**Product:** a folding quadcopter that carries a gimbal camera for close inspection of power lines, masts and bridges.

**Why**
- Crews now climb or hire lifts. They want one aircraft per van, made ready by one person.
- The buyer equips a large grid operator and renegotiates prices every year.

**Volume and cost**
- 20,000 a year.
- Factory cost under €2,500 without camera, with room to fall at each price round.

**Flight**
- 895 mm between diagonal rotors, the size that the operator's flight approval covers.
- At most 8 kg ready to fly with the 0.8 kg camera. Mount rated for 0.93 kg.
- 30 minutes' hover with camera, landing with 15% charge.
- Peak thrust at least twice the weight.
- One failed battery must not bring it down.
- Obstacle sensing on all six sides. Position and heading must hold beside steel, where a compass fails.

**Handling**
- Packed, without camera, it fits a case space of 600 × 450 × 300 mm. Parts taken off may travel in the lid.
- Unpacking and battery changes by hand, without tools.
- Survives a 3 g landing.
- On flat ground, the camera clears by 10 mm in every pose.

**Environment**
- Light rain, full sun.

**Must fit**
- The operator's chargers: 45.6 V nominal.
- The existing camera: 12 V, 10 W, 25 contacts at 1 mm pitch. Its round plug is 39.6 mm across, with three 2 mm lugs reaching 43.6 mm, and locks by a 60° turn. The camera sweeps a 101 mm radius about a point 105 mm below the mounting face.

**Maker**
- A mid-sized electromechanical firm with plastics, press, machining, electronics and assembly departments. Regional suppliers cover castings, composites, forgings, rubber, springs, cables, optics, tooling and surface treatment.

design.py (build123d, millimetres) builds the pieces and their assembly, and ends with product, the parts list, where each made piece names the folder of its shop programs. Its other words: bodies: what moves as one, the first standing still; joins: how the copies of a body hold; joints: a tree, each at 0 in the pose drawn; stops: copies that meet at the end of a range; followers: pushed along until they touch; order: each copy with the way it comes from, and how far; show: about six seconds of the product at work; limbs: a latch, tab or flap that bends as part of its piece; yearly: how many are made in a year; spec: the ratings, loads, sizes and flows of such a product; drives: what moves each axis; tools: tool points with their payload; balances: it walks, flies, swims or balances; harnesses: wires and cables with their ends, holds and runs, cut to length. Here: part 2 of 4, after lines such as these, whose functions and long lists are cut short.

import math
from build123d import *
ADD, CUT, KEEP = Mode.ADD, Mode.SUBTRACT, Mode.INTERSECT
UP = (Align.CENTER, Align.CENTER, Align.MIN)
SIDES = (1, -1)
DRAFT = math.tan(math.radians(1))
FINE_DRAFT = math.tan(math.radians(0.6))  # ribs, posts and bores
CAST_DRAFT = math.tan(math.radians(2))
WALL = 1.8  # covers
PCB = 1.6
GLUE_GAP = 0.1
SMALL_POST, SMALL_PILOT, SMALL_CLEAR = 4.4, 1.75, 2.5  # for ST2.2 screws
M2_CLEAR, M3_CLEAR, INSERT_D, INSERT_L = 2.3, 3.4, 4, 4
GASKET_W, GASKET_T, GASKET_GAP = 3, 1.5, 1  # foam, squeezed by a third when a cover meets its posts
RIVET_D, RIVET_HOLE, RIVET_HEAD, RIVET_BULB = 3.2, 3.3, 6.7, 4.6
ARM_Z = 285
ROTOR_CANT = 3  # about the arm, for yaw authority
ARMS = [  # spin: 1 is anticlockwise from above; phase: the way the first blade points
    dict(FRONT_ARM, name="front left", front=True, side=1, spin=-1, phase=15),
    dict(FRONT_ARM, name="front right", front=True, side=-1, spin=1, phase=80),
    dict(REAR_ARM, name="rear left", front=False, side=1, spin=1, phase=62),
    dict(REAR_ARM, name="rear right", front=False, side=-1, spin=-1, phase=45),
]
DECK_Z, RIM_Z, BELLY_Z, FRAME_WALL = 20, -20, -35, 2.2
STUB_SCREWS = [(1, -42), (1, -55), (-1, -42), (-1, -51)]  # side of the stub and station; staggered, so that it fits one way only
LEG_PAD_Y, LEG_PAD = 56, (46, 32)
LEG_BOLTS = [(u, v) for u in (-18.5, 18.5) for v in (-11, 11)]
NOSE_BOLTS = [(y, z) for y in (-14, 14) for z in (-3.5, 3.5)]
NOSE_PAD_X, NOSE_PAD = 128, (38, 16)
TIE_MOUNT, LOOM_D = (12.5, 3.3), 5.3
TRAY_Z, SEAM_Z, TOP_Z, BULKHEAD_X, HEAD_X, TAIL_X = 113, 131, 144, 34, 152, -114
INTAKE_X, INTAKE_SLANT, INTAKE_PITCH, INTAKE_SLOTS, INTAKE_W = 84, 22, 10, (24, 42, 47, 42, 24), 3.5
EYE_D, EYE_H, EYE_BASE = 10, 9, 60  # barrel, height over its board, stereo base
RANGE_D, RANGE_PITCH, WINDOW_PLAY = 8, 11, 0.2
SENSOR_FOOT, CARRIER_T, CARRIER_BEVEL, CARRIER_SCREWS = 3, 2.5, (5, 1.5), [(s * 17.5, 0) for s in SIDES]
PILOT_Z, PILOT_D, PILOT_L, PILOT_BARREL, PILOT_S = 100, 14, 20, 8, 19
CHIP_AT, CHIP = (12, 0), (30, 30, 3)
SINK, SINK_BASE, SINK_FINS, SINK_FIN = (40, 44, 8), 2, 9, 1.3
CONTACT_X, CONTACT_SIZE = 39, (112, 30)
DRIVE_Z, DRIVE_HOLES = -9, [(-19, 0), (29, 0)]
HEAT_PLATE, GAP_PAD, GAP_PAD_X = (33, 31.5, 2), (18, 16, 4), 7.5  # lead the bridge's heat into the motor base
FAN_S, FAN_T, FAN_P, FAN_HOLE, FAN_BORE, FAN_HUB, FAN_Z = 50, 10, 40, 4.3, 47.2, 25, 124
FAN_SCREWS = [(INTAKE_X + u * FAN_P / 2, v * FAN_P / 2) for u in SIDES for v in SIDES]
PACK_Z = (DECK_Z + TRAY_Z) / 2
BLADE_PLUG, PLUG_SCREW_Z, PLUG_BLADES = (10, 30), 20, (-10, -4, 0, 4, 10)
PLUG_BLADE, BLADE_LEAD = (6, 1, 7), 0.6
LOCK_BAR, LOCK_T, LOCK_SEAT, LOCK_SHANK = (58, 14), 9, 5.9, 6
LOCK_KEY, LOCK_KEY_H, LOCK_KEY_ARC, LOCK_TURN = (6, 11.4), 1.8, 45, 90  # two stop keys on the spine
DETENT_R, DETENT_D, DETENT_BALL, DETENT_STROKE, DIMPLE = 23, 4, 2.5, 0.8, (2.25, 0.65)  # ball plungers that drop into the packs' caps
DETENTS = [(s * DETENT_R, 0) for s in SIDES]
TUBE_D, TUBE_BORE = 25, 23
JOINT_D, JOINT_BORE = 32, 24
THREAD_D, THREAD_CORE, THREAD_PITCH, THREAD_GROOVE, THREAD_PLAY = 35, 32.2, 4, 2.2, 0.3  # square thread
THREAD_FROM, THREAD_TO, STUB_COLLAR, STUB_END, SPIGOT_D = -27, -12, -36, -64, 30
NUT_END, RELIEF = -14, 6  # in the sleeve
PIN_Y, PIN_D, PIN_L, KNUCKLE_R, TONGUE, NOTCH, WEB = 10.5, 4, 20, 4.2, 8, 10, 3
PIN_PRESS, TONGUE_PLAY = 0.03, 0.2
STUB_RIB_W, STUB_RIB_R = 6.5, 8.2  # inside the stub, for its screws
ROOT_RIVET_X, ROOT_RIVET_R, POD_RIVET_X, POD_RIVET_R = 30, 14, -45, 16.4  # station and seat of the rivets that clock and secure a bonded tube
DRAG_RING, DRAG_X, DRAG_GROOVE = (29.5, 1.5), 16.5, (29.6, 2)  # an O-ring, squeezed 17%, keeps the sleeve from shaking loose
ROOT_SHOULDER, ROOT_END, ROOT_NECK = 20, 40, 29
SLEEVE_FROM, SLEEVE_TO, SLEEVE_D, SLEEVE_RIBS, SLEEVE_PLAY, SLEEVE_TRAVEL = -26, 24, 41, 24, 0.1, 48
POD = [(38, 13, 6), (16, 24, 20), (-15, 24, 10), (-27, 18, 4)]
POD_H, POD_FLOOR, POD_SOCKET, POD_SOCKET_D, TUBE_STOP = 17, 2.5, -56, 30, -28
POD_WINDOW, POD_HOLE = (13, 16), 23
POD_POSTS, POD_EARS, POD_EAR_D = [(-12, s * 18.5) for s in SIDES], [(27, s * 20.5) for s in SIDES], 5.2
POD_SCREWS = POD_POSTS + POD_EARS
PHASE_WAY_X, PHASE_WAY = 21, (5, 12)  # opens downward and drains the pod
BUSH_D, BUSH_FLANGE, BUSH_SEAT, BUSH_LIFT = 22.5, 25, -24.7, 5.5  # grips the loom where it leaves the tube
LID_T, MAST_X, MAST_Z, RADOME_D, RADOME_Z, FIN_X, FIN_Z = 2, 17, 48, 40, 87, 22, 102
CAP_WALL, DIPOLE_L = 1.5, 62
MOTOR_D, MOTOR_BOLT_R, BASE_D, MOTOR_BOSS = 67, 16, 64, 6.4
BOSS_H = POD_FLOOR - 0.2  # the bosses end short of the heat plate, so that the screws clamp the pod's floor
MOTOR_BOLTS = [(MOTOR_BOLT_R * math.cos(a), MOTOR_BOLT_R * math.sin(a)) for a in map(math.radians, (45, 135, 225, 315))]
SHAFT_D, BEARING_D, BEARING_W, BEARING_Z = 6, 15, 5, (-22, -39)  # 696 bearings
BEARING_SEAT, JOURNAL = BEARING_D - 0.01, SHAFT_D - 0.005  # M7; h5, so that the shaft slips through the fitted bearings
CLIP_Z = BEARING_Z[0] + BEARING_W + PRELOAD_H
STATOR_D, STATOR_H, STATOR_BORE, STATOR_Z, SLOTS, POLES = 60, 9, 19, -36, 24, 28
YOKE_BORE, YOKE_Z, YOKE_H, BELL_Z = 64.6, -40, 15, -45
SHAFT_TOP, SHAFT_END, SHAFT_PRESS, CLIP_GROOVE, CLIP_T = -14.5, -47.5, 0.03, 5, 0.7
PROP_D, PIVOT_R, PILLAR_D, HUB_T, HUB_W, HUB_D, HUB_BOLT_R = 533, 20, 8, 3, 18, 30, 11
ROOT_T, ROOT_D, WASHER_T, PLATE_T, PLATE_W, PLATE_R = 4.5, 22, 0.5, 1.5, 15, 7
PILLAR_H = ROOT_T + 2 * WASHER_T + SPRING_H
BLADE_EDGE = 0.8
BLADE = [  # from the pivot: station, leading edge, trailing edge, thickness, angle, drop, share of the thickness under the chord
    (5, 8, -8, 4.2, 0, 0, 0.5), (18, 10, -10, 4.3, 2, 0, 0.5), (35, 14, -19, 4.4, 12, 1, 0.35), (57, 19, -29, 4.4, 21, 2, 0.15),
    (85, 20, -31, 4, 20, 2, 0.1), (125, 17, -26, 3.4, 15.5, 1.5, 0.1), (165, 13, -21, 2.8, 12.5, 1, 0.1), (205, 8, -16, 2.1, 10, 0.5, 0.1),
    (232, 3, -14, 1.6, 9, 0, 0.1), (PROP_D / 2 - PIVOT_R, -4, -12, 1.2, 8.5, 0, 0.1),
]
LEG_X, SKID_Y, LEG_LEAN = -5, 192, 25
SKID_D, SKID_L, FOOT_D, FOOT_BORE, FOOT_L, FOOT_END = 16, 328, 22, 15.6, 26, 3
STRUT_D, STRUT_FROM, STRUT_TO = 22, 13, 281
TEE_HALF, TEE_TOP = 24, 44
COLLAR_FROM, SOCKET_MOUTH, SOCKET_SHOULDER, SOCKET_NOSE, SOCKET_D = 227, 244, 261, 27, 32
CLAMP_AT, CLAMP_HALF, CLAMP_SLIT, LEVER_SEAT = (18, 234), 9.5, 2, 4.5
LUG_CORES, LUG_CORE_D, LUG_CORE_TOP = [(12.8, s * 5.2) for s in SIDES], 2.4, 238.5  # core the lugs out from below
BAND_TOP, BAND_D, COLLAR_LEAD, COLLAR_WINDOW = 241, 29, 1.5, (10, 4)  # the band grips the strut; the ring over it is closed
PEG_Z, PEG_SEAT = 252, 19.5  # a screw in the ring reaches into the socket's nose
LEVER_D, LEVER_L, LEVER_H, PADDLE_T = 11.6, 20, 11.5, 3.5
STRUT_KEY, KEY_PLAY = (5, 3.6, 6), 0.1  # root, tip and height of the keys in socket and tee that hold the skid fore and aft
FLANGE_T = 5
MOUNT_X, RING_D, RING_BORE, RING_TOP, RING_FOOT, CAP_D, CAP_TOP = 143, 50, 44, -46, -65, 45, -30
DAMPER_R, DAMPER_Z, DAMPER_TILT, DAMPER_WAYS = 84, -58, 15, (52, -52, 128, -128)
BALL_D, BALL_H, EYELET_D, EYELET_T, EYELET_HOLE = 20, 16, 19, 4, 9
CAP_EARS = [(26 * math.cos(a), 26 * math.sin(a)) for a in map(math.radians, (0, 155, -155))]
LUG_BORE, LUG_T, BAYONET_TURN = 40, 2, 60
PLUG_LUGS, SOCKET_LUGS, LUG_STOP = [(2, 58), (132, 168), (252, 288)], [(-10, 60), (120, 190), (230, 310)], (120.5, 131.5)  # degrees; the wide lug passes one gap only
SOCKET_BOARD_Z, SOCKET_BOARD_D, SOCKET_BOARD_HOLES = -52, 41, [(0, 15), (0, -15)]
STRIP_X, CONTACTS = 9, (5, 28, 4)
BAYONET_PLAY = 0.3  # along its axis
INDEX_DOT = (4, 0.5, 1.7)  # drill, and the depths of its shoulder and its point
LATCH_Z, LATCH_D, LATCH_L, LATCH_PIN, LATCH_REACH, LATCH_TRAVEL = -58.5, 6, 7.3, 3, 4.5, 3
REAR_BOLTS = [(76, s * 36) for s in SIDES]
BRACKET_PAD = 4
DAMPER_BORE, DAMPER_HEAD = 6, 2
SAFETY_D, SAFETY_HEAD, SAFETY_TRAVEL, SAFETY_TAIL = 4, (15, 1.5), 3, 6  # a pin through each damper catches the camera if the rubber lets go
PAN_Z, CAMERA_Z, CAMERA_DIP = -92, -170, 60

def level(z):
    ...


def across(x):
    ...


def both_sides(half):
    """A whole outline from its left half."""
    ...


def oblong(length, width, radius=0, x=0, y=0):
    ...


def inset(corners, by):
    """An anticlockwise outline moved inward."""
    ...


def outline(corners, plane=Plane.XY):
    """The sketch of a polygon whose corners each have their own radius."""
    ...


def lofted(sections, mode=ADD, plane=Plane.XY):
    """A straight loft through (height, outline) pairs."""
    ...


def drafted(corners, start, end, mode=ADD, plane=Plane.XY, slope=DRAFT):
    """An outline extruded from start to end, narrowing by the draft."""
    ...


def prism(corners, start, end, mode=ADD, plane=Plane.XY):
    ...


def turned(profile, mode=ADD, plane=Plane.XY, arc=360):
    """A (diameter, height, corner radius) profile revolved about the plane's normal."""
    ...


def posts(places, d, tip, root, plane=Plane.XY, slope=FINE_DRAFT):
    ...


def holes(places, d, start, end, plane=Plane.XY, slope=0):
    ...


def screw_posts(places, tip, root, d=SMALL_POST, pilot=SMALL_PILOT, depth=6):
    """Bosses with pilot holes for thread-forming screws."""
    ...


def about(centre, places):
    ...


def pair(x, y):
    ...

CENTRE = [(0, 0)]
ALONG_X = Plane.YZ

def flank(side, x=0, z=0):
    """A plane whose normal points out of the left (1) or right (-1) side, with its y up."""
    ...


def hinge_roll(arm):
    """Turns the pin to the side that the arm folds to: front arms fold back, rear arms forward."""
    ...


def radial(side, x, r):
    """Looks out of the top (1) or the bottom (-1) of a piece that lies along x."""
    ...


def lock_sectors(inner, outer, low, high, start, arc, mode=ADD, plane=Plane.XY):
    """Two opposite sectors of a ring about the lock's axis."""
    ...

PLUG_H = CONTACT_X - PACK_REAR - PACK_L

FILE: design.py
def bulkhead_x(z):
    return BULKHEAD_X - FINE_DRAFT * (z - DECK_Z)


def plug_ear(side):
    """Height of a plug's upper or lower ear, which meets the bulkhead's inner face."""
    return CONTACT_X - bulkhead_x(PACK_Z + side * PLUG_SCREW_Z) - WALL - 0.03


def make_battery_plug():
    with BuildPart() as plug:
        prism(oblong(*BLADE_PLUG, 1), 0, PLUG_H)
        for s in SIDES:
            prism(oblong(7, 10, 1, 0, s * (PLUG_SCREW_Z - 1.5)), 0, plug_ear(s))
            prism(oblong(7, 7, 1, 0, s * PLUG_SCREW_Z), -PCB, 0)
        holes(pair(0, PLUG_SCREW_Z), SMALL_PILOT, -PCB, PLUG_H)
        for v in PLUG_BLADES:
            blade, tip = oblong(*PLUG_BLADE[:2], 0, 0, v), PLUG_H + PLUG_BLADE[2]
            lofted([(PLUG_H, blade), (tip - 2 * BLADE_LEAD, blade), (tip, inset(blade, BLADE_LEAD / 2))])
    return plug.part


LOCK_OUTLINE = both_sides([(LOCK_BAR[0] / 2, 4.5, 3), (0, LOCK_BAR[1] / 2 + 0.2, 30), (-LOCK_BAR[0] / 2, 4.5, 3)])


def make_battery_lock(drilled=True):
    """Origin on its face toward the packs, z rearward, the bar along x."""
    with BuildPart() as lock:
        drafted(LOCK_OUTLINE, 0, LOCK_T)
        for s in SIDES:
            drafted(oblong(11, 6, 1.5, s * 13.5), -1, LOCK_T - 2, CUT)
        holes(DETENTS, DETENT_D if drilled else DETENT_D - 1.2, 0, LOCK_T)
        holes(CENTRE, 5.2, 0, LOCK_T)
        holes(CENTRE, 10.4, LOCK_SEAT, LOCK_T, slope=DRAFT)
        lock_sectors(4, LOCK_KEY[1] + 0.4, 0, LOCK_KEY_H + 0.3, -LOCK_KEY_ARC / 2 - 0.5, LOCK_TURN + LOCK_KEY_ARC + 1, CUT)
    return lock.part


# Fold joint

def knuckle(way, half, cast=True):
    """A lug round the pin, on a web across the bore; way is the side of the joint on which it is rooted."""
    root = way * (NOTCH + 0.5)
    flare = 2 * DRAFT * abs(root)
    lofted([(root, oblong(2 * KNUCKLE_R + flare, 2 * half + flare * cast, 0, PIN_Y)), (0, oblong(2 * KNUCKLE_R, 2 * half, 0, PIN_Y))], plane=ALONG_X)
    with Locations((0, PIN_Y)):
        Cylinder(KNUCKLE_R, 2 * half)


def joint_web(way):
    web = [(PIN_Y - KNUCKLE_R - 0.3, -12.5), (11, -9), (14, -3), (14, 3), (11, 9), (PIN_Y - KNUCKLE_R - 0.3, 12.5)]
    prism(web, way * NOTCH, way * (NOTCH + WEB), plane=ALONG_X)


JOINT_PARTING = NOTCH + WEB / 2


def thread_groove(inner, outer, start, turns):
    """Cuts a right-hand square thread about x; start is the middle of the groove where it crosses +y."""
    path = Edge.make_helix(THREAD_PITCH, THREAD_PITCH, inner / 2)
    section = outline(oblong((outer - inner) / 2, THREAD_GROOVE, 0, (outer + inner) / 4), Plane.XZ)
    turn = Solid.sweep(section, Wire([path]), is_frenet=True)
    for k in range(turns):
        add(across(start + k * THREAD_PITCH) * turn, mode=CUT)


STUB_GROOVE_X = THREAD_FROM - 2.5
SLEEVE_GROOVE_X = STUB_GROOVE_X - THREAD_PITCH / 2 + 0.15  # drawn up, the loaded flanks all but meet
STUB_SKIN = [(JOINT_D, STUB_COLLAR), (JOINT_D, THREAD_FROM), (THREAD_D, THREAD_FROM + 3), (THREAD_D, THREAD_TO - 1.5), (JOINT_D, THREAD_TO), (JOINT_D, KNUCKLE_R + 1)]


def make_hinge_stub(stock=0):
    """stock: left on the casting's turned diameters and in its milled fork."""
    spigot = [(SPIGOT_D - 2 * DRAFT * (STUB_COLLAR - STUB_END) - 1, STUB_END), (SPIGOT_D - 2 * DRAFT * (STUB_COLLAR - STUB_END - 0.5), STUB_END + 0.5), (SPIGOT_D, STUB_COLLAR)]
    plain, wide, tip = JOINT_D + 2 * stock, THREAD_D + 2 * stock, KNUCKLE_R + 1
    cast = [(plain, STUB_COLLAR), (plain + 0.3, THREAD_FROM), (wide, THREAD_FROM + 3), (wide + 0.5, -JOINT_PARTING), (plain + 0.6, -NOTCH - 0.5), (plain, tip)]
    with BuildPart() as stub:
        turned([(JOINT_BORE + 1.3, STUB_END), (44, STUB_END), (44, 0), (JOINT_BORE + 0.2, 0), (JOINT_BORE - 0.6, -JOINT_PARTING)], plane=ALONG_X)
        joint_web(-1)
        drafted(oblong(10, 40, 0, PIN_Y + KNUCKLE_R + 5), 0, -NOTCH, CUT, ALONG_X)
        knuckle(-1, JOINT_D / 2 + 1)
        drafted(oblong(20, TONGUE + TONGUE_PLAY - stock, 0, PIN_Y + 5), KNUCKLE_R + 0.5, -NOTCH, CUT, ALONG_X, DRAFT if stock else 0)
        for s in SIDES:
            drafted(oblong(STUB_RIB_W, 8, 2, 0, s * (STUB_RIB_R + 4)), -JOINT_PARTING, STUB_END + 4, plane=ALONG_X, slope=FINE_DRAFT)
        turned([(0, STUB_END), *spigot, *(cast if stock else STUB_SKIN), (0, tip)], KEEP, ALONG_X)
        if not stock:
            thread_groove(THREAD_CORE, THREAD_D + 2, STUB_GROOVE_X, 5)
            holes([(0, PIN_Y)], PIN_D - PIN_PRESS, -JOINT_D, JOINT_D)
            for side, x in STUB_SCREWS:
                holes([(x, 0)], 3, 0, side * JOINT_D)
    return stub.part


RIVET_CONE = RIVET_HEAD / 2 / math.tan(math.radians(60))


def make_arm_root(stock=0):
    seat, tip, bore = NOTCH + WEB, -KNUCKLE_R - 1, TUBE_D + 2 * GLUE_GAP
    if stock:
        wide = JOINT_D + 2 * stock
        skin = [(wide, 0), (wide + 0.5, JOINT_PARTING), (wide, ROOT_SHOULDER + stock), (ROOT_NECK + 2 * stock + 0.7, ROOT_SHOULDER + stock), (ROOT_NECK + 2 * stock, ROOT_END),
                (bore - 2 * stock, ROOT_END), (JOINT_BORE - 0.6, seat)]
    else:
        near, far = (DRAG_X - s * DRAG_GROOVE[1] / 2 for s in SIDES)
        skin = [(JOINT_D, 0), (JOINT_D, near), (DRAG_GROOVE[0], near), (DRAG_GROOVE[0], far), (JOINT_D, far), (JOINT_D, ROOT_SHOULDER), (ROOT_NECK, ROOT_SHOULDER), (ROOT_NECK, ROOT_END - 0.6), (ROOT_NECK - 1.2, ROOT_END),
                (bore + 0.8, ROOT_END), (bore, ROOT_END - 0.4), (bore, seat + 0.5), (JOINT_BORE - 0.6, seat + 0.5)]
    with BuildPart() as root:
        turned([*skin, (JOINT_BORE - 0.7, JOINT_PARTING), (JOINT_BORE + 0.2, 0)], plane=ALONG_X)
        drafted(oblong(20, 50, 0, PIN_Y - KNUCKLE_R - 0.5 + 10), tip, NOTCH, CUT, ALONG_X)
        joint_web(1)
        knuckle(1, (TONGUE + stock) / 2, stock > 0)
        if not stock:
            holes([(0, PIN_Y)], PIN_D + 0.05, -JOINT_D, JOINT_D)
            holes([(ROOT_RIVET_X, 0)], RIVET_HOLE, -JOINT_D, JOINT_D)
            for s in SIDES:  # sunk, so that the sleeve passes
                turned([(0, -RIVET_CONE), (1.5 * RIVET_HEAD, RIVET_CONE / 2), (0, RIVET_CONE / 2)], CUT, Plane(radial(s, ROOT_RIVET_X, ROOT_RIVET_R)))
    return root.part


def make_lock_sleeve(stock=0):
    """stock: left in the moulding's bore, which is bored and threaded."""
    plain, lip = JOINT_D + SLEEVE_PLAY, ROOT_NECK + 0.3
    crest, root = THREAD_CORE + THREAD_PLAY, THREAD_D + THREAD_PLAY
    if stock:
        bore = [(plain - 2 * stock - 0.5, ROOT_SHOULDER), (crest - 2 * stock, SLEEVE_FROM)]
    else:
        bore = [(plain, ROOT_SHOULDER), (plain, NUT_END + RELIEF + 1), (crest, NUT_END + RELIEF), (root + 0.2, NUT_END + RELIEF), (root + 0.2, NUT_END), (crest, NUT_END), (crest, SLEEVE_FROM)]
    with BuildPart() as sleeve:
        turned([(SLEEVE_D, SLEEVE_FROM), (SLEEVE_D - 1.6, SLEEVE_TO - 5), (SLEEVE_D - 7, SLEEVE_TO), (lip, SLEEVE_TO), (lip + 0.1, ROOT_SHOULDER + 0.5), (lip + 1, ROOT_SHOULDER), *bore], plane=ALONG_X)
        if not stock:
            thread_groove(plain - 2, root, SLEEVE_GROOVE_X, 5)
        flute = lofted([(x, [(r, -0.7), (r + 3, -2.2), (r + 3, 2.2), (r, 0.7)]) for x, r in ((SLEEVE_FROM + 3, SLEEVE_D / 2 + 0.2), (SLEEVE_FROM + 6, SLEEVE_D / 2 - 1.1), (SLEEVE_TO, SLEEVE_D / 2 - 2.3))], Mode.PRIVATE, ALONG_X)
        add([flute.rotate(Axis.X, (k + 0.5) * 360 / SLEEVE_RIBS) for k in range(SLEEVE_RIBS)], mode=CUT)
    return sleeve.part


def make_tube(d, length):
    with BuildPart() as tube:
        with BuildSketch():
            Circle(d / 2)
            Circle(d / 2 - (TUBE_D - TUBE_BORE) / 2, mode=CUT)
        extrude(amount=length)
    return tube.part


def make_arm_tube(front):
    """Cross-drilled so that the rivets set the rotor's cant; the rear tube has the holes for either side."""
    arms = [arm for arm in ARMS if arm["front"] == front]
    length = tube_length(arms[0])
    with BuildPart() as tube:
        add(make_tube(TUBE_D, length))
        holes([(0, ROOT_RIVET_X - TUBE_SEAT)], RIVET_HOLE, -TUBE_D, TUBE_D, flank(1))
        for clock in {(arm["spin"] * ROTOR_CANT - hinge_roll(arm)) % 180 for arm in arms}:
            holes([(0, length + POD_RIVET_X - TUBE_STOP)], RIVET_HOLE, -TUBE_D, TUBE_D, Plane(Rot(0, 0, clock) * flank(1).location))
    return tube.part


# Motor pod

POD_BORE = [(0, POD_SOCKET), (TUBE_D + 0.65, POD_SOCKET), (TUBE_D + GLUE_GAP, TUBE_STOP), (TUBE_BORE - 1, TUBE_STOP), (TUBE_BORE - 1.2, TUBE_STOP + 5), (0, TUBE_STOP + 5)]
POD_EAR_PLANS = [oblong(POD_EAR_D, POD_EAR_D + 4, 2.5, x, y - math.copysign(2, y)) for x, y in POD_EARS]


def make_motor_pod():
    plan, floor, rim = both_sides(POD), POD_FLOOR - POD_H, POD_H - GASKET_GAP
    bands = [p for x in (POD_SOCKET + 3, POD_SOCKET + 11, POD_SOCKET + 19) for p in ((POD_SOCKET_D, x - 1.6), (POD_SOCKET_D + 2.6, x - 0.8), (POD_SOCKET_D + 2.6, x + 0.8), (POD_SOCKET_D, x + 1.6))]
    with BuildPart() as pod:
        lofted([(z, inset(plan, DRAFT * abs(z))) for z in (-POD_H, 0, rim)])
        for s, ear in zip(SIDES, POD_EAR_PLANS):
            lofted([(z, inset(ear, by)) for z, by in ((-4, 1.6), (0, -FINE_DRAFT * rim), (rim, 0))])
            posts([(POD_RIVET_X, 0)], RIVET_HEAD + 0.8, s * POD_RIVET_R, s * TUBE_D / 2, slope=0.2)
        turned([(0, POD_SOCKET), (POD_SOCKET_D, POD_SOCKET), *bands, (POD_SOCKET_D, TUBE_STOP + 3), (0, TUBE_STOP + 3)], plane=ALONG_X)
        drafted(inset(plan, 2), POD_H + 1, floor, CUT, slope=FINE_DRAFT)
        screw_posts(POD_POSTS, POD_H, floor - 0.5)
        screw_posts(POD_EARS, POD_H, rim - 0.5)
        for x, y in POD_POSTS:
            drafted(oblong(SMALL_POST + 0.3, 3.8, 0, x, y + math.copysign(2.7, y)), floor - 0.5, rim - 1, slope=FINE_DRAFT)
        screw_posts(DRIVE_HOLES, DRIVE_Z, floor - 0.5, depth=5.5)
        turned(POD_BORE, CUT, ALONG_X)
        prism(oblong(*POD_WINDOW, 2), POD[0][0] - 4, POD[0][0] + 1, CUT, ALONG_X)
        holes([(POD_RIVET_X, 0)], RIVET_HOLE, -POD_H, POD_H)
        holes(MOTOR_BOLTS, MOTOR_BOSS + 0.5, -POD_H, floor)
        holes(CENTRE, POD_HOLE, -POD_H, floor)
        prism(oblong(PHASE_WAY[0] + 2, PHASE_WAY[1], 2, PHASE_WAY_X + 1), -POD_H, floor, CUT)
    return pod.part


def make_loom_bush():
    with BuildPart() as bush:
        turned([(0, TUBE_STOP), (BUSH_D - 1.5, TUBE_STOP), (BUSH_D, TUBE_STOP + 1), (BUSH_D, BUSH_SEAT), (BUSH_FLANGE, BUSH_SEAT), (BUSH_FLANGE, BUSH_SEAT + 1), (0, BUSH_SEAT + 1)], plane=ALONG_X)
        holes([(0, BUSH_LIFT)], LOOM_D - 0.2, TUBE_STOP, BUSH_SEAT + 1, ALONG_X)
        holes([(0, BUSH_LIFT)], LOOM_D - 0.2, TUBE_STOP + 1, TUBE_STOP, ALONG_X, 1)
    return bush.part


HEAT_PLATE_OUTLINE, HEAT_PLATE_HOLES = oblong(*HEAT_PLATE[:2], 3), [(MOTOR_BOLTS, M3_CLEAR), (CENTRE, SHAFT_D + 2)]


def make_heat_plate():
    with BuildPart() as plate:
        prism(HEAT_PLATE_OUTLINE, 0, HEAT_PLATE[2])
        for places, d in HEAT_PLATE_HOLES:
            holes(places, d, 0, HEAT_PLATE[2])
    return plate.part


def make_gap_pad():
    with BuildPart() as pad:
        Box(*GAP_PAD, align=UP)
    return pad.part


def make_pod_lens():
    """Origin on the pod's outer face, z outward."""
    with BuildPart() as lens:
        lofted([(z, inset(oblong(*POD_WINDOW, 1.5), -rim)) for z, rim in ((0, 1.5), (0.8, 1.48), (1.4, 0.8))])
        drafted(oblong(POD_WINDOW[0] - 0.2, POD_WINDOW[1] - 0.2, 2), 0, -1.6)
    return lens.part


def pod_lid():
    """The plate that closes a pod, with the holes for its screws."""
    lofted([(POD_H + z, inset(both_sides(POD), DRAFT * POD_H + by)) for z, by in ((0, 0), (1.2, 0.03), (LID_T, 0.8))])
    for ear in POD_EAR_PLANS:
        drafted(ear, POD_H, POD_H + LID_T)
    holes(POD_SCREWS, SMALL_CLEAR, POD_H, POD_H + LID_T)


def fin_body(wall=0, mode=ADD):
    rows = [(POD_H + LID_T - 2 * wall, 40, 28, 12, FIN_X - 7), (32, 29, 19, 8, FIN_X - 2), (58, 21, 14, 6, FIN_X - 0.5), (FIN_Z - 2 - wall / 2, 16, 11, 5, FIN_X), (FIN_Z - wall, 13 + wall, 8 + wall, 3.5, FIN_X)]
    return lofted([(z, inset(oblong(*size), wall)) for z, *size in rows], mode)


def make_antenna_fin():
    with BuildPart() as fin:
        pod_lid()
        fin_body()
        fin_body(CAP_WALL, CUT)
    return fin.part


MAST_AXIS = Plane((MAST_X, 0, 0))
MAST_WAIST_Z, MAST_WAIST = 34, 29


def make_antenna_mast():
    lid, spigot = POD_H + LID_T, RADOME_D - 2 * CAP_WALL - 2 * GLUE_GAP
    with BuildPart() as mast:
        pod_lid()
        turned([(0, lid), (36, lid), (MAST_WAIST, MAST_WAIST_Z, 14), (RADOME_D, MAST_Z - 1.5), (RADOME_D, MAST_Z), (spigot, MAST_Z), (spigot - 0.1, MAST_Z + 3), (0, MAST_Z + 3)], plane=MAST_AXIS)
        turned([(0, POD_H), (33, POD_H), (MAST_WAIST - 3, MAST_WAIST_Z), (spigot - 3.2, MAST_Z - 2), (spigot - 3, MAST_Z + 3), (0, MAST_Z + 3)], CUT, MAST_AXIS)
    return mast.part


def make_radome():
    high, inner = RADOME_Z - MAST_Z, RADOME_D - 2 * CAP_WALL
    with BuildPart() as radome:
        turned([(inner, 0), (RADOME_D, 0), (RADOME_D - 1.4, high, 4), (0, high), (0, high - CAP_WALL), (inner - 1.4, high - CAP_WALL, 2.5)])
    return radome.part


def make_link_antenna():
    """Hangs from its tip; its feed reaches to the mouth of the fin."""
    foot = POD_H + CAP_WALL - FIN_Z
    with BuildPart() as antenna:
        turned([(0, 0), (6, 0), (6, -DIPOLE_L + 6), (4, -DIPOLE_L + 5), (4, foot), (0, foot)])
    return antenna.part


def make_satellite_antenna():
    foot = POD_H - MAST_Z - 3
    with BuildPart() as antenna:
        turned([(0, foot), (4, foot), (4, 0), (36, 0), (36, PCB), (26, PCB), (26, 31, 2), (0, 31)])
    return antenna.part


# Motor

def spoke_windows(count, inner, outer, spoke, start, end):
    """Drafted windows between the spokes of a disc."""
    half = math.pi / count
    edge = [(r * math.cos(half), r * math.sin(half) - spoke / 2 / math.cos(half), 1.5) for r in (outer, inner)]
    window = drafted([(outer, 0, 6), *both_sides(edge)], start, end, Mode.PRIVATE, slope=2 * CAST_DRAFT)
    add([window.rotate(Axis.Z, k * 360 / count) for k in range(count)], mode=CUT)


def make_motor_base(stock=0):
    top, foot, shoulder, land = -POD_H, BEARING_Z[1], STATOR_Z + STATOR_H, BEARING_D - 2
    seat, journal = BEARING_SEAT - 2 * stock, STATOR_BORE - 0.04 + 2 * stock
    taper = 0.4 if stock else 0
    with BuildPart() as base:
        turned([(seat, top), (BASE_D - 6, top), (BASE_D - 0.3, top - 3), (BASE_D, top - 6), (BASE_D - 3.4, top - 6), (BASE_D - 4, top - 4), (BASE_D - 7, top - 2.5),
                (22.6, top - 2.5), (22, shoulder - stock), (journal + 2 * taper, shoulder - stock), (journal, foot),
                (seat, foot), (seat - taper, foot + BEARING_W - stock), (land + 0.4, foot + BEARING_W - stock), (land, shoulder - 2), (land + 0.4, BEARING_Z[0] + stock), (seat - taper, BEARING_Z[0] + stock)])
        posts(MOTOR_BOLTS, MOTOR_BOSS, top - 6, top - 2, slope=CAST_DRAFT)
        posts(MOTOR_BOLTS, MOTOR_BOSS, top + BOSS_H, top, slope=CAST_DRAFT)  # into the pod's floor
        spoke_windows(8, 22, 28, 5, top + 0.5, top - 3)
        if not stock:
            holes(MOTOR_BOLTS, 3, top + BOSS_H, top - 6)
    return base.part


def make_stator():
    with BuildPart() as stator:
        with BuildSketch():
            Circle(STATOR_D / 2)
            Circle(STATOR_D / 2 - 1, mode=CUT)
            with PolarLocations(STATOR_D / 2, SLOTS, 180 / SLOTS):
                Rectangle(4, 1.6, mode=CUT)
            with PolarLocations(24, SLOTS):
                Rectangle(10.6, 2.4)
            Circle(19.5)
            Circle(STATOR_BORE / 2, mode=CUT)
            with PolarLocations(14.5, 8):
                Circle(2.8, mode=CUT)
        extrude(amount=STATOR_H)
    return stator.part


def make_winding():
    with BuildPart() as winding:
        coil = lofted([(20, oblong(4.8, STATOR_H + 4, 2, 0, STATOR_H / 2)), (28.4, oblong(6.8, STATOR_H + 5, 2.6, 0, STATOR_H / 2))], Mode.PRIVATE, ALONG_X)
        add([coil.rotate(Axis.Z, k * 360 / SLOTS) for k in range(SLOTS)])
        turned([(39.4, STATOR_H + 0.5), (44, STATOR_H + 0.5), (44, STATOR_H + 2.6), (39.4, STATOR_H + 2.6)])  # the links from coil to coil
        with PolarLocations(24, SLOTS):
            Box(10.6, 2.4, STATOR_H, align=UP, mode=CUT)
    return winding.part


def make_magnet_ring():
    with BuildPart() as ring:
        turned([(YOKE_BORE, 0), (MOTOR_D, 0), (MOTOR_D, YOKE_H), (YOKE_BORE, YOKE_H)])
        with BuildSketch(level(STATOR_Z - YOKE_Z - 0.5)):
            with PolarLocations(STATOR_D / 2 + 1.5, POLES):
                Rectangle(2.2, 5.4)
        extrude(amount=STATOR_H + 1)
    return ring.part


def make_motor_bell(stock=0):
    top, spigot, lip = BEARING_Z[1] + stock, YOKE_BORE - 0.05 + 2 * stock, YOKE_Z + 2
    bore = 0 if stock else SHAFT_D
    with BuildPart() as bell:
        turned([(bore, BELL_Z), (MOTOR_D - 9, BELL_Z), (MOTOR_D - 0.1, YOKE_Z - 1.5), (MOTOR_D, YOKE_Z + stock), (spigot + stock / 2, YOKE_Z + stock), (spigot, lip), (YOKE_BORE - 3.4, lip),
                (YOKE_BORE - 3.8, YOKE_Z - 1), (YOKE_BORE - 8, BELL_Z + 2.4), (12.4, BELL_Z + 2.4), (12, YOKE_Z), (8.5, YOKE_Z), (8.4, top), *([(bore + 0.5, top), (bore, top - 0.25)] if bore else [(0, top)])])
        posts(pair(0, HUB_BOLT_R), 6.4, YOKE_Z, BELL_Z + 2, slope=CAST_DRAFT)
        spoke_windows(6, 18.5, 27, 6, BELL_Z - 0.5, BELL_Z + 3)
        if not stock:
            holes(pair(0, HUB_BOLT_R), 3, BELL_Z, YOKE_Z)
    return bell.part


def shaft_profile():
    clip, press = CLIP_Z, SHAFT_D + SHAFT_PRESS
    return [(SHAFT_D - 0.6, SHAFT_TOP), (JOURNAL, SHAFT_TOP - 0.3), (JOURNAL, clip + CLIP_T + 0.05), (CLIP_GROOVE, clip + CLIP_T + 0.05), (CLIP_GROOVE, clip), (JOURNAL, clip),
            (JOURNAL, BEARING_Z[1]), (press, BEARING_Z[1] - 0.3), (press, SHAFT_END)]


def make_motor_shaft():
    with BuildPart() as shaft:
        turned([(0, SHAFT_TOP), *shaft_profile(), (0, SHAFT_END)])
    return shaft.part


# Propeller

PIVOTS = [(s * PIVOT_R, 0) for s in SIDES]
HUB_OUTLINE = both_sides([(PIVOT_R + HUB_W / 2, HUB_W / 2 - 1.5, 8), (0, HUB_D / 2 + 1, 14), (-PIVOT_R - HUB_W / 2, HUB_W / 2 - 1.5, 8)])


def make_propeller_hub():
    """Origin on the face toward the bell; the pillars stand toward +z."""
    with BuildPart() as hub:
        prism(HUB_OUTLINE, 0, HUB_T)
        posts(PIVOTS, PILLAR_D, HUB_T + PILLAR_H, HUB_T, slope=0)
        holes(PIVOTS, 3, 0, HUB_T + PILLAR_H)
        holes(pair(0, HUB_BOLT_R), M3_CLEAR, 0, HUB_T)
        holes(CENTRE, SHAFT_D + 0.2, 0, HUB_T)
    return hub.part


def make_hub_plate():
    with BuildPart() as plate:
        prism(oblong(2 * PIVOT_R + PLATE_W, PLATE_W, PLATE_R), 0, PLATE_T)
        holes(PIVOTS, M3_CLEAR, 0, PLATE_T)
        holes(CENTRE, SHAFT_D, 0, PLATE_T)
    return plate.part


def aerofoil(row, hand):
    """Points of the upper and the lower face at one station, from the leading edge back."""
    x, lead, trail, thick, angle, drop, under = row
    shares = ((0, 0), (0.05, 0.45), (0.15, 0.83), (0.33, 1), (0.55, 0.86), (0.8, 0.47), (1, 0))
    chord = [(lead + (trail - lead) * c, f * (thick - BLADE_EDGE)) for c, f in shares]
    slope = math.tan(math.radians(angle))
    return [[Vector(x, hand * y, y * slope - drop + way * (BLADE_EDGE / 2 + part * t)) for y, t in chord] for way, part in ((1, 1 - under), (-1, under))]


def blade_section(row, hand):
    upper, lower = aerofoil(row, hand)
    steps = [0, 0.08, 0.19, 0.36, 0.57, 0.81, 1]
    return Face(Wire([Edge.make_spline(upper, parameters=steps), Edge.make_line(upper[-1], lower[-1]), Edge.make_spline(lower, parameters=steps), Edge.make_line(lower[0], upper[0])]))

def make_blade(hand):
    """hand: 1 turns anticlockwise seen from above, -1 is its mirror image."""
    with BuildPart() as blade:
        loft([blade_section(row, hand) for row in BLADE])
        turned([(0, -ROOT_T / 2), (ROOT_D - 0.2, -ROOT_T / 2), (ROOT_D, 0), (ROOT_D - 0.2, ROOT_T / 2), (0, ROOT_T / 2)], plane=Plane.XY.rotated((0, 0, 120)))
        holes(CENTRE, PILLAR_D + 0.2, -ROOT_T, ROOT_T)
    return blade.part


def make_blade_ccw():
    return make_blade(1)


def make_blade_cw():
    return make_blade(-1)


# Legs

LEFT_LEG = Pos(LEG_X, SKID_Y, FOOT_D / 2) * Rot(LEG_LEAN, 0, 0)
LEG_FLANGE = Plane(LEFT_LEG.inverse() * Pos(0, 0, ARM_Z) * flank(1, LEG_X).offset(LEG_PAD_Y).location)  # the frame's pad, seen from the leg
SOCKET_BORE = [(0, SOCKET_MOUTH), (STRUT_D + 0.9, SOCKET_MOUTH), (STRUT_D + 0.1, STRUT_TO), (STRUT_D - 2, STRUT_TO), (10, STRUT_TO + 22), (0, STRUT_TO + 22)]


def strut_keys(end, way, mode=ADD):
    """Two opposite keys at an end of the strut, or the notches that they enter."""
    (root, tip, high), inner, play = STRUT_KEY, (STRUT_D - TUBE_D + TUBE_BORE) / 2, KEY_PLAY * (mode == CUT)
    for s in SIDES:
        lofted([(end + way * z, oblong(w + play, 2 + 20 * play, 0, 0, s * (inner + 1.05 + DRAFT * z))) for z, w in ((0, root), (high + 5 * play, tip))], mode)


def make_leg_strut():
    with BuildPart() as strut:
        add(make_tube(STRUT_D, STRUT_TO - STRUT_FROM))
        strut_keys(0, 1, CUT)
        strut_keys(STRUT_TO - STRUT_FROM, -1, CUT)
    return strut.part


def make_leg_socket(stock=0):
    """stock: left on the back of the casting's flange, which is milled flat."""
    half, tall = LEG_PAD[0] / 2, LEG_PAD[1]
    edgewise = Plane(LEG_FLANGE.origin, LEG_FLANGE.y_dir, LEG_FLANGE.x_dir)
    with BuildPart() as socket:
        turned([(0, SOCKET_MOUTH), (SOCKET_NOSE - 1, SOCKET_MOUTH), (SOCKET_NOSE, SOCKET_MOUTH + 0.5), (SOCKET_NOSE, SOCKET_SHOULDER), (SOCKET_D, SOCKET_SHOULDER + 0.5), (SOCKET_D, SOCKET_SHOULDER + 7),
                (SOCKET_D - 1, STRUT_TO + 4, 20), (19, STRUT_TO + 26, 4), (0, STRUT_TO + 27)], plane=Plane.XY.rotated((0, 0, -90)))
        split(bisect_by=LEG_FLANGE.offset(1), keep=Keep.TOP)
        rows = [(u, FLANGE_T + FINE_DRAFT * (LEG_BOLTS[-1][0] - abs(u))) for u in (-half, 3 - half, 0, half - 3, half)]
        backs = [stock and stock + DRAFT * (half - abs(u)) for u, _ in rows]
        lofted([(u, oblong(tall - 2 * DRAFT * abs(u) - 4 * (abs(u) == half), t + back, 0, 0, (t - back) / 2)) for (u, t), back in zip(rows, backs)], plane=edgewise)
        turned(SOCKET_BORE, CUT)
        strut_keys(STRUT_TO, -1)
        if not stock:
            holes([(0, PEG_Z)], 3.1, 0, SOCKET_D, flank(-1))
            holes(LEG_BOLTS, M3_CLEAR, 0, FLANGE_T + 1, LEG_FLANGE)
    return socket.part


COLLAR_TOP, RING_FROM = SOCKET_SHOULDER - 0.5, SOCKET_MOUTH - 1
COLLAR_BORE = [(0, COLLAR_FROM), (STRUT_D, COLLAR_FROM), (STRUT_D, BAND_TOP - 0.5), (SOCKET_NOSE + 0.1, BAND_TOP + 2.5), (SOCKET_NOSE + 0.1, COLLAR_TOP), (0, COLLAR_TOP)]


def collar_slit(mode=CUT, more=0):
    return lofted([(z, oblong(22, w + more, 0, 19)) for z, w in ((COLLAR_FROM - 1, CLAMP_SLIT + 0.2), (BAND_TOP + 0.5, CLAMP_SLIT - 0.2))], mode)


def make_leg_collar(stock=0):
    """stock: left in the moulding's drafted bores, which are bored straight."""
    band, window = BAND_TOP - COLLAR_FROM, oblong(*COLLAR_WINDOW, 1, 0, CLAMP_AT[1] + 1)
    with BuildPart() as collar:
        turned([(0, COLLAR_FROM), (31, COLLAR_FROM), (31, COLLAR_FROM + 2), (BAND_D, COLLAR_FROM + 3), (BAND_D, BAND_TOP - 1), (SOCKET_D + 1, SOCKET_MOUTH), (SOCKET_D + 1, COLLAR_TOP), (0, COLLAR_TOP)])
        for s in SIDES:
            drafted(oblong(18, band, 4, -s * (CLAMP_AT[0] - 3), CLAMP_AT[1]), 0, CLAMP_HALF, plane=flank(s))
            drafted(oblong(SOCKET_D, RING_FROM - BAND_TOP, 0.8, -s * SOCKET_D / 2, (RING_FROM + BAND_TOP) / 2), 0, SOCKET_D / 2 + 1, CUT, flank(s), -FINE_DRAFT)  # frees the band from the ring
        nut_seat = Plane(flank(-1).location * Pos(*CLAMP_AT, CLAMP_HALF) * Rot(0, 0, 90))
        posts(CENTRE, 10.6, 2.6, 0, nut_seat, DRAFT)
        hexagon(6.95, 0, 3, CUT, nut_seat)  # an ISO 10511 M4 nut is pressed in
        posts([(0, PEG_Z)], 7, PEG_SEAT, SOCKET_D / 2 - 1, flank(-1), DRAFT)
        drafted(inset(window, -1.6), BAND_D / 2 - 2.5, BAND_D / 2 + 0.8, plane=flank(1))
        drafted(window, BAND_D / 2 + 1, STRUT_D / 4, CUT, flank(1))
        turned(collar_bore(stock), CUT)
        holes(CENTRE, STRUT_D - 2, COLLAR_FROM + COLLAR_LEAD + 1, COLLAR_FROM, slope=1)
        collar_slit()
        holes(LUG_CORES, LUG_CORE_D, LUG_CORE_TOP, COLLAR_FROM, slope=FINE_DRAFT)
        holes([CLAMP_AT], 4.3, -CLAMP_HALF, CLAMP_HALF, flank(-1))
        if not stock:
            holes([(0, PEG_Z)], 3, 0, PEG_SEAT, flank(-1))
    return collar.part


def collar_bore(stock):
    return [(d and d - stock * less, z) for (d, z), less in zip(COLLAR_BORE, (0, 3, 1.5, 3, 1.5, 0))]


def make_collar_lever():
    """Origin on the face that bears on the collar, z along the bolt, the paddle toward +x; the hub lifts the paddle clear of the collar all round."""
    paddle = LEVER_H - PADDLE_T
    with BuildPart() as lever:
        for end in (0, LEVER_H):
            posts(CENTRE, LEVER_D - 2 * CAST_DRAFT * abs(end - paddle), end, paddle, slope=CAST_DRAFT)
        drafted([(0, -4.5), (LEVER_L, -6.5, 3), (LEVER_L, 6.5, 3), (0, 4.5)], paddle, LEVER_H)
        hexagon(6.95, LEVER_SEAT, LEVER_H, CUT)  # the head of an ISO 4017 M4 bolt is pressed in
        holes(CENTRE, 8.2, LEVER_SEAT + 3, LEVER_H, slope=FINE_DRAFT)
        holes(CENTRE, 4.2, 0, LEVER_SEAT)
    return lever.part


TEE_SKID_BORE = [(0, 0), (SKID_D + GLUE_GAP, 0), (SKID_D + 0.55, TEE_HALF), (0, TEE_HALF)]
TEE_STRUT_BORE = [(0, STRUT_FROM - 3), (STRUT_D - 4, STRUT_FROM - 3), (STRUT_D - 2.4, STRUT_FROM), (STRUT_D + GLUE_GAP, STRUT_FROM), (STRUT_D + 0.7, TEE_TOP), (0, TEE_TOP)]


def make_leg_tee():
    with BuildPart() as tee:
        turned([(0, -TEE_HALF), (20, -TEE_HALF), (21.6, 0, 200), (20, TEE_HALF), (0, TEE_HALF)], plane=Plane((0, 0, 0), (0, 0, -1), (1, 0, 0)))
        turned([(0, 0), (19, 0), (27, STRUT_FROM, 12), (26.4, TEE_TOP), (0, TEE_TOP)])
        for plane in (ALONG_X, ALONG_X.reverse()):
            turned(TEE_SKID_BORE, CUT, plane)
        turned(TEE_STRUT_BORE, CUT)
        strut_keys(STRUT_FROM, 1)
    return tee.part


def make_skid_cap():
    """Origin at the end of the skid, z outward."""
    mouth = FOOT_END - FOOT_L
    with BuildPart() as cap:
        turned([(0, 0), (FOOT_BORE, 0), (FOOT_BORE, mouth), (FOOT_D, mouth), (FOOT_D - 0.5, FOOT_END, 3), (0, FOOT_END)])
    return cap.part


# Camera mount

def damper_place(way, height=0):
    """On a damper's axis, which leans out at the top."""
    return Rot(0, 0, way) * Pos(DAMPER_R, 0, DAMPER_Z) * Rot(0, DAMPER_TILT, 0) * Pos(0, 0, height)


EYELET_Z = (BALL_H + EYELET_T) / 2


def eyelet_point(way, height, x=0, y=0):
    return tuple((damper_place(way, height) * Pos(x, y)).position)


def bar_planes(path, abreast=0):
    """Upright planes square to a cast bar's way, seen from above, each with the stretch that the slope gives its section. The first abreast of them face forward."""
    points = [Vector(p) for p in path]
    for k, p in enumerate(points):
        way = (points[min(k + 1, len(points) - 1)] - p if k < len(points) - 1 else p - points[k - 1]).normalized() + (p - points[k - 1] if k else points[1] - p).normalized()
        flat = Vector(way.X, way.Y, 0)
        yield Plane(p, (0, 1, 0), (1, 0, 0)) if k < abreast else Plane(p, (-way.Y, way.X, 0), flat), way.length / flat.length


def cast_bar(path, width, thick, abreast=0):
    """A bar with bevelled edges that runs through the points of path."""
    sections = []
    for plane, stretch in bar_planes(path, abreast):
        half = [(width / 2, 0.7, 0), (width / 2 - 0.8, thick * stretch / 2, 0), (0.8 - width / 2, thick * stretch / 2, 0), (-width / 2, 0.7, 0)]
        sections.append(outline(both_sides(half), plane))
    loft(sections, ruled=True)


def eyelets(ways, height, drilled):
    for way in ways:
        plane = Plane(damper_place(way, height))
        turned([(0, -EYELET_T / 2), (EYELET_D - 1.6, -EYELET_T / 2), (EYELET_D + 0.4, 0, 1.5), (EYELET_D - 1.6, EYELET_T / 2), (0, EYELET_T / 2)], plane=plane)
        if drilled:
            holes(CENTRE, EYELET_HOLE, -EYELET_T, EYELET_T, plane)


def mirrored(path):
    return [(x, -y, z) for x, y, z in path]


BAR_W, BAR_T = 8, 3.6
FRAME_ARMS = [[*[tuple((Rot(0, 0, way) * Pos(r, 0, RING_TOP - 2.5)).position) for r in (RING_BORE / 2 + 1, 46)], eyelet_point(way, -EYELET_Z, -13), eyelet_point(way, -EYELET_Z, -6)] for way in DAMPER_WAYS]
PAD_X = NOSE_PAD_X - MOUNT_X
FRONT_LEG = [(PAD_X + 1, 21.5, 0), (PAD_X + 6, 22.5, 0), (27, 48, -34), eyelet_point(DAMPER_WAYS[0], EYELET_Z, -13, 2), eyelet_point(DAMPER_WAYS[0], EYELET_Z, -6, 1)]
FRONT_LEGS = [FRONT_LEG, mirrored(FRONT_LEG)]
CROSS_EDGES = [Vector(FRONT_LEG[1]) + (Vector(FRONT_LEG[2]) - Vector(FRONT_LEG[1])) * share for share in (0.7, 0.8)]  # of the tie between the legs
REAR_BAR_Z = BELLY_Z - BRACKET_PAD / 2 - 0.3
REAR_ARM_PATH = [(REAR_BOLTS[0][0] - MOUNT_X, 42, REAR_BAR_Z), eyelet_point(DAMPER_WAYS[2], EYELET_Z, -7, 11), eyelet_point(DAMPER_WAYS[2], EYELET_Z, -3, 5)]
REAR_BAR = [*reversed(mirrored(REAR_ARM_PATH)), *REAR_ARM_PATH]


def make_front_bracket(drilled=True):
    with BuildPart() as bracket:
        for s in SIDES:
            drafted(oblong(BRACKET_PAD, 56, 1, PAD_X + BRACKET_PAD / 2), 0, s * 2.5)
            for y in (-14, 14):
                lofted([(s * z, oblong(BRACKET_PAD - 2 * FINE_DRAFT * z, w, 0, PAD_X + BRACKET_PAD / 2, y)) for z, w in ((0, 8), (5.5, 7.6), (7.2, 4))])
        for path in FRONT_LEGS:
            cast_bar(path, BAR_W + 1, BAR_T, 3)
        a, b = CROSS_EDGES
        prism([(a.X, a.Z), (a.X + 0.3, a.Z - 2), (b.X - 0.3, b.Z - 1.4), (b.X, b.Z), (b.X - 0.3, b.Z + 2), (a.X + 0.3, a.Z + 1.4)], -a.Y - 1, a.Y + 1, plane=flank(-1))
        eyelets(DAMPER_WAYS[:2], EYELET_Z, drilled)
        if drilled:
            holes(NOSE_BOLTS, M3_CLEAR, PAD_X - 1, PAD_X + BRACKET_PAD + 1, ALONG_X)
    return bracket.part


def make_rear_bracket(drilled=True):
    feet = about((-MOUNT_X, 0), REAR_BOLTS)
    with BuildPart() as bracket:
        cast_bar(REAR_BAR, BAR_W, BAR_T)
        for z in (BELLY_Z, BELLY_Z - BRACKET_PAD - 1):
            posts(feet, 7.6, z, REAR_BAR_Z, slope=CAST_DRAFT)
        eyelets(DAMPER_WAYS[2:], EYELET_Z, drilled)
        if drilled:
            holes(feet, M3_CLEAR, BELLY_Z, BELLY_Z - BRACKET_PAD - 1)
    return bracket.part


def bayonet_lugs(arcs, inner, outer, low, high):
    for start, end in arcs:
        turned([(inner, low), (outer, low), (outer, high), (inner, high)], plane=Plane.XY.rotated((0, 0, start)), arc=end - start)


def make_socket_frame(drilled=True):
    parting = RING_TOP - 2.5
    with BuildPart() as frame:
        turned([(0, RING_FOOT), (RING_D - 0.8, RING_FOOT), (RING_D, parting), (RING_D - 0.2, RING_TOP), (0, RING_TOP)], plane=Plane.XY.rotated((0, 0, 90)))
        for path in FRAME_ARMS:
            cast_bar(path, BAR_W, BAR_T)
        for z in (RING_TOP, RING_TOP - 7):
            posts(CAP_EARS, 6 - 2 * CAST_DRAFT * abs(z - parting), z, parting, slope=CAST_DRAFT)
        drafted(oblong(12, 9, 1.5, 0, -RING_D / 2), parting, RING_FOOT + 0.5, slope=CAST_DRAFT)  # boss of the latch
        holes(CENTRE, RING_BORE, RING_FOOT, RING_TOP + 1, slope=DRAFT)
        bayonet_lugs(SOCKET_LUGS, LUG_BORE, RING_BORE + 2, RING_FOOT, RING_FOOT + LUG_T)
        bayonet_lugs([LUG_STOP], LUG_BORE + 0.2, RING_BORE + 2, RING_FOOT + LUG_T, RING_FOOT + 2 * LUG_T)
        eyelets(DAMPER_WAYS, -EYELET_Z, drilled)
        if drilled:
            holes(CAP_EARS, 2, RING_TOP, RING_TOP - 7)
            holes([(0, LATCH_Z)], LATCH_D, RING_BORE / 2 - 1, RING_D, flank(-1))
            turned([(0, -INDEX_DOT[2]), (INDEX_DOT[0], -INDEX_DOT[1]), (INDEX_DOT[0], 0), (0, 0)], CUT, Plane((RING_D / 2, 0, LATCH_Z), (0, 1, 0), (1, 0, 0)))
    return frame.part


def make_socket_cap():
    flange = RING_TOP + 1.5
    with BuildPart() as cap:
        turned([(0, RING_TOP), (RING_D - 0.2, RING_TOP), (RING_D - 0.3, flange), (CAP_D, flange), (CAP_D - 0.6, CAP_TOP, 2), (0, CAP_TOP)], plane=Plane.XY.rotated((0, 0, 90)))
        posts(CAP_EARS, 5.8, flange, RING_TOP)
        holes(CENTRE, CAP_D - 0.6 - 2 * WALL, CAP_TOP - WALL, RING_TOP, slope=DRAFT)
        screw_posts(SOCKET_BOARD_HOLES, SOCKET_BOARD_Z + PCB, CAP_TOP - 1)
        prism([(3, RING_TOP - 1), (2.4, RING_TOP + 5.5, 2), (-2.4, RING_TOP + 5.5, 2), (-3, RING_TOP - 1)], -RING_D, -CAP_D / 3, CUT, ALONG_X)  # the cable's way out
        holes(CAP_EARS, M2_CLEAR, RING_TOP, flange)
        holes(CAP_EARS[:1], 4.1, RING_TOP, RING_TOP + 0.2)  # clears the frame's gate scar
    return cap.part


def make_damper_ball():
    seat, head = BALL_H / 2, BALL_H / 2 + EYELET_T
    with BuildPart() as ball:
        Sphere(BALL_D / 2)
        Box(BALL_D + 2, BALL_D + 2, BALL_H, mode=KEEP)
        for s in SIDES:
            turned([(0, s * seat), (EYELET_HOLE, s * seat), (EYELET_HOLE, s * head), (EYELET_HOLE + 3, s * head), (EYELET_HOLE + 3, s * (head + DAMPER_HEAD / 2)),
                    (EYELET_HOLE, s * (head + DAMPER_HEAD)), (0, s * (head + DAMPER_HEAD))])
        holes(CENTRE, DAMPER_BORE, -BALL_D, BALL_D)
    return ball.part


DAMPER_END = BALL_H / 2 + EYELET_T + DAMPER_HEAD


def make_safety_pin():
    """Origin as the damper's; it sits in the lower neck and passes freely through the upper one."""
    (head, thick), neck, tip = SAFETY_HEAD, -BALL_H / 2, DAMPER_END + SAFETY_TRAVEL + SAFETY_TAIL
    with BuildPart() as pin:
        turned([(0, -DAMPER_END - thick), (head - 0.1, -DAMPER_END - thick, 0.5), (head, -DAMPER_END), (DAMPER_BORE + 0.3, -DAMPER_END), (DAMPER_BORE + 0.15, neck), (SAFETY_D + 0.5, neck + 1.5),
                (SAFETY_D - 0.1, tip - 1), (SAFETY_D - 1.2, tip), (0, tip)])
    return pin.part


def make_contact_strip():
    with BuildPart() as strip:
        Box(*CONTACTS[:2], CONTACTS[2] - 1, align=UP)
        with GridLocations(0, 1, 1, 25):
            Box(3, 0.5, CONTACTS[2], align=UP)
    return strip.part


# The gimbal camera, a bought unit in four moving parts; origin as the mount's, but the camera's own at its centre

def make_gimbal_plug():
    face = SOCKET_BOARD_Z - CONTACTS[2]
    with BuildPart() as plug:
        turned([(0, face), (LUG_BORE - 1.4, face), (LUG_BORE - 0.4, face - 0.5), (LUG_BORE - 0.4, RING_FOOT - BAYONET_PLAY), (RING_D, RING_FOOT - BAYONET_PLAY), (RING_D, RING_FOOT - 9), (RING_D - 1.5, RING_FOOT - 9.5),
                (RING_D, RING_FOOT - 10), (RING_D, PAN_Z), (20, PAN_Z), (20, PAN_Z + 10), (0, PAN_Z + 10)])
        bayonet_lugs(PLUG_LUGS, LUG_BORE - 2, RING_BORE - 0.4, RING_FOOT + LUG_T, RING_FOOT + 2 * LUG_T)
        prism(oblong(LATCH_PIN + 0.1, 6, 0, 0, -LUG_BORE / 2), LATCH_Z - 2, face, CUT)
        flat = RING_BORE / 2 - LATCH_REACH - 0.3  # passes the latch on the way in, and lifts it as the plug turns
        prism(oblong(LUG_BORE, 6, 0, 0, -flat - 3), LATCH_Z - 2, face, CUT, Plane.XY.rotated((0, 0, -BAYONET_TURN)))
    return plug.part


def make_gimbal_pan_arm():
    roll = Plane((0, 0, CAMERA_Z), (0, 1, 0), (1, 0, 0))
    with BuildPart() as arm:
        turned([(0, PAN_Z + 9.9), (19.9, PAN_Z + 9.9), (19.9, PAN_Z - 0.1), (RING_D - 1, PAN_Z - 0.1), (RING_D - 1, PAN_Z - 15, 3), (0, PAN_Z - 15)])
        prism([(-15, PAN_Z - 3), (-66, PAN_Z - 3, 20), (-90, PAN_Z - 32, 20), (-90, CAMERA_Z), (-78, CAMERA_Z), (-78, PAN_Z - 36, 12), (-60, PAN_Z - 14, 12), (-15, PAN_Z - 14)], -13, 13, plane=flank(-1))
        turned([(0, -93), (46, -93, 4), (46, -68), (20, -68), (20, -76), (0, -76)], plane=roll)
    return arm.part


def make_gimbal_yoke():
    roll = Plane((0, 0, CAMERA_Z), (0, 1, 0), (1, 0, 0))
    with BuildPart() as yoke:
        turned([(0, -75.9), (19.9, -75.9), (19.9, -67.9), (45, -67.9), (45, -56, 2), (0, -56)], plane=roll)
        prism([(0, 58), (-66, 58, 28), (-66, -58, 28), (0, -58), (0, -48), (-57, -48, 19), (-57, 48, 19), (0, 48)], CAMERA_Z - 11, CAMERA_Z + 11)
        for s in SIDES:
            turned([(0, 62), (38, 62, 4), (38, 44.1), (0, 44.1)], plane=flank(s, 0, CAMERA_Z))
            holes(CENTRE, 16, 44, 52, flank(s, 0, CAMERA_Z))
    return yoke.part


def make_gimbal_camera():
    with BuildPart() as camera:
        Box(72, 88, 72)
        fillet(camera.edges(), 10)
        turned([(0, 30), (64, 30), (64, 46), (56, 48), (56, 78), (60, 80), (60, 96, 1), (52, 96), (48, 91), (24, 94, 40), (0, 94)], plane=ALONG_X)
        posts(CENTRE, 15.9, -51.9, 51.9, flank(1), 0)
    return camera.part


# Sensors, cooling and bare boards

def make_vision_camera():
    with BuildPart() as camera:
        Box(EYE_D, EYE_D, SENSOR_FOOT, align=UP)
        turned([(0, SENSOR_FOOT), (EYE_D - 1, SENSOR_FOOT), (EYE_D, SENSOR_FOOT + 0.5), (EYE_D, EYE_H), (EYE_D - 2, EYE_H), (5.5, EYE_H - 1.2), (2.5, EYE_H - 0.5, 3), (0, EYE_H - 0.5)])
    return camera.part


def make_range_sensor():
    with BuildPart() as sensor:
        Box(RANGE_PITCH + RANGE_D + 1, RANGE_D + 1, SENSOR_FOOT, align=UP)
        with GridLocations(RANGE_PITCH, 0, 2, 1):
            Cylinder(RANGE_D / 2, EYE_H - 0.3, align=UP)
    return sensor.part


def make_pilot_camera():
    """Origin at the tip of its barrel, z outward."""
    with BuildPart() as camera:
        prism(oblong(PILOT_S, PILOT_S, 2), -PILOT_L, -PILOT_BARREL)
        turned([(0, -PILOT_BARREL), (PILOT_D, -PILOT_BARREL), (PILOT_D, 0), (PILOT_D - 2, 0), (PILOT_D - 4, -1.4), (4, -0.2, 8), (0, -0.2)])
    return camera.part


def make_processor():
    with BuildPart() as chip:
        Box(*CHIP, align=UP)
    return chip.part


def sink_section():
    pitch = (SINK[1] - SINK_FIN) / (SINK_FINS - 1)
    comb = [p for k in range(SINK_FINS) for y in [SINK[1] / 2 - k * pitch] for p in ((y, SINK_BASE), (y, SINK[2]), (y - SINK_FIN, SINK[2]), (y - SINK_FIN, SINK_BASE))]
    return [(-SINK[1] / 2, 0), (SINK[1] / 2, 0), *comb[1:-1]]


def make_heat_sink():
    with BuildPart() as sink:
        prism(sink_section(), -SINK[0] / 2, SINK[0] / 2, plane=ALONG_X)
    return sink.part


def make_fan_frame():
    with BuildPart() as frame:
        prism(oblong(FAN_S, FAN_S, 4), 0, FAN_T)
        holes(CENTRE, FAN_BORE, 0, FAN_T)
        Cylinder(FAN_HUB / 2, 2, align=UP)
        Cylinder(4, 7, align=UP)
        with PolarLocations((FAN_BORE + FAN_HUB) / 4, 3, 180):
            Box((FAN_BORE - FAN_HUB) / 2 + 1, 3.8, 2, align=UP)
        holes(about((-INTAKE_X, 0), FAN_SCREWS), FAN_HOLE, 0, FAN_T)
    return frame.part


def make_fan_rotor():
    with BuildPart() as rotor:
        turned([(8.1, 2.4), (FAN_HUB, 2.4), (FAN_HUB, FAN_T - 0.5, 1), (0, FAN_T - 0.5), (0, 7.1), (8.1, 7.1)], plane=Plane.XY.rotated((0, 0, 25)))
        vane = lofted([(r, [(-w, 3), (1.2 - w, 3), (w, 8.4), (w - 1.2, 8.4)]) for r, w in ((FAN_HUB / 2 - 1, 3), (FAN_BORE / 2 - 1.5, 6))], Mode.PRIVATE, ALONG_X)
        add([vane.rotate(Axis.Z, k * 360 / 7) for k in range(7)])
    return rotor.part


def drive_outline():
    """Clears the pod's screw posts."""
    return both_sides([(34.5, 11, 2), (15, 20.5, 8), (-8, 20.5, 1), (-8, 15.5, 1), (-23.5, 15.5, 1)])
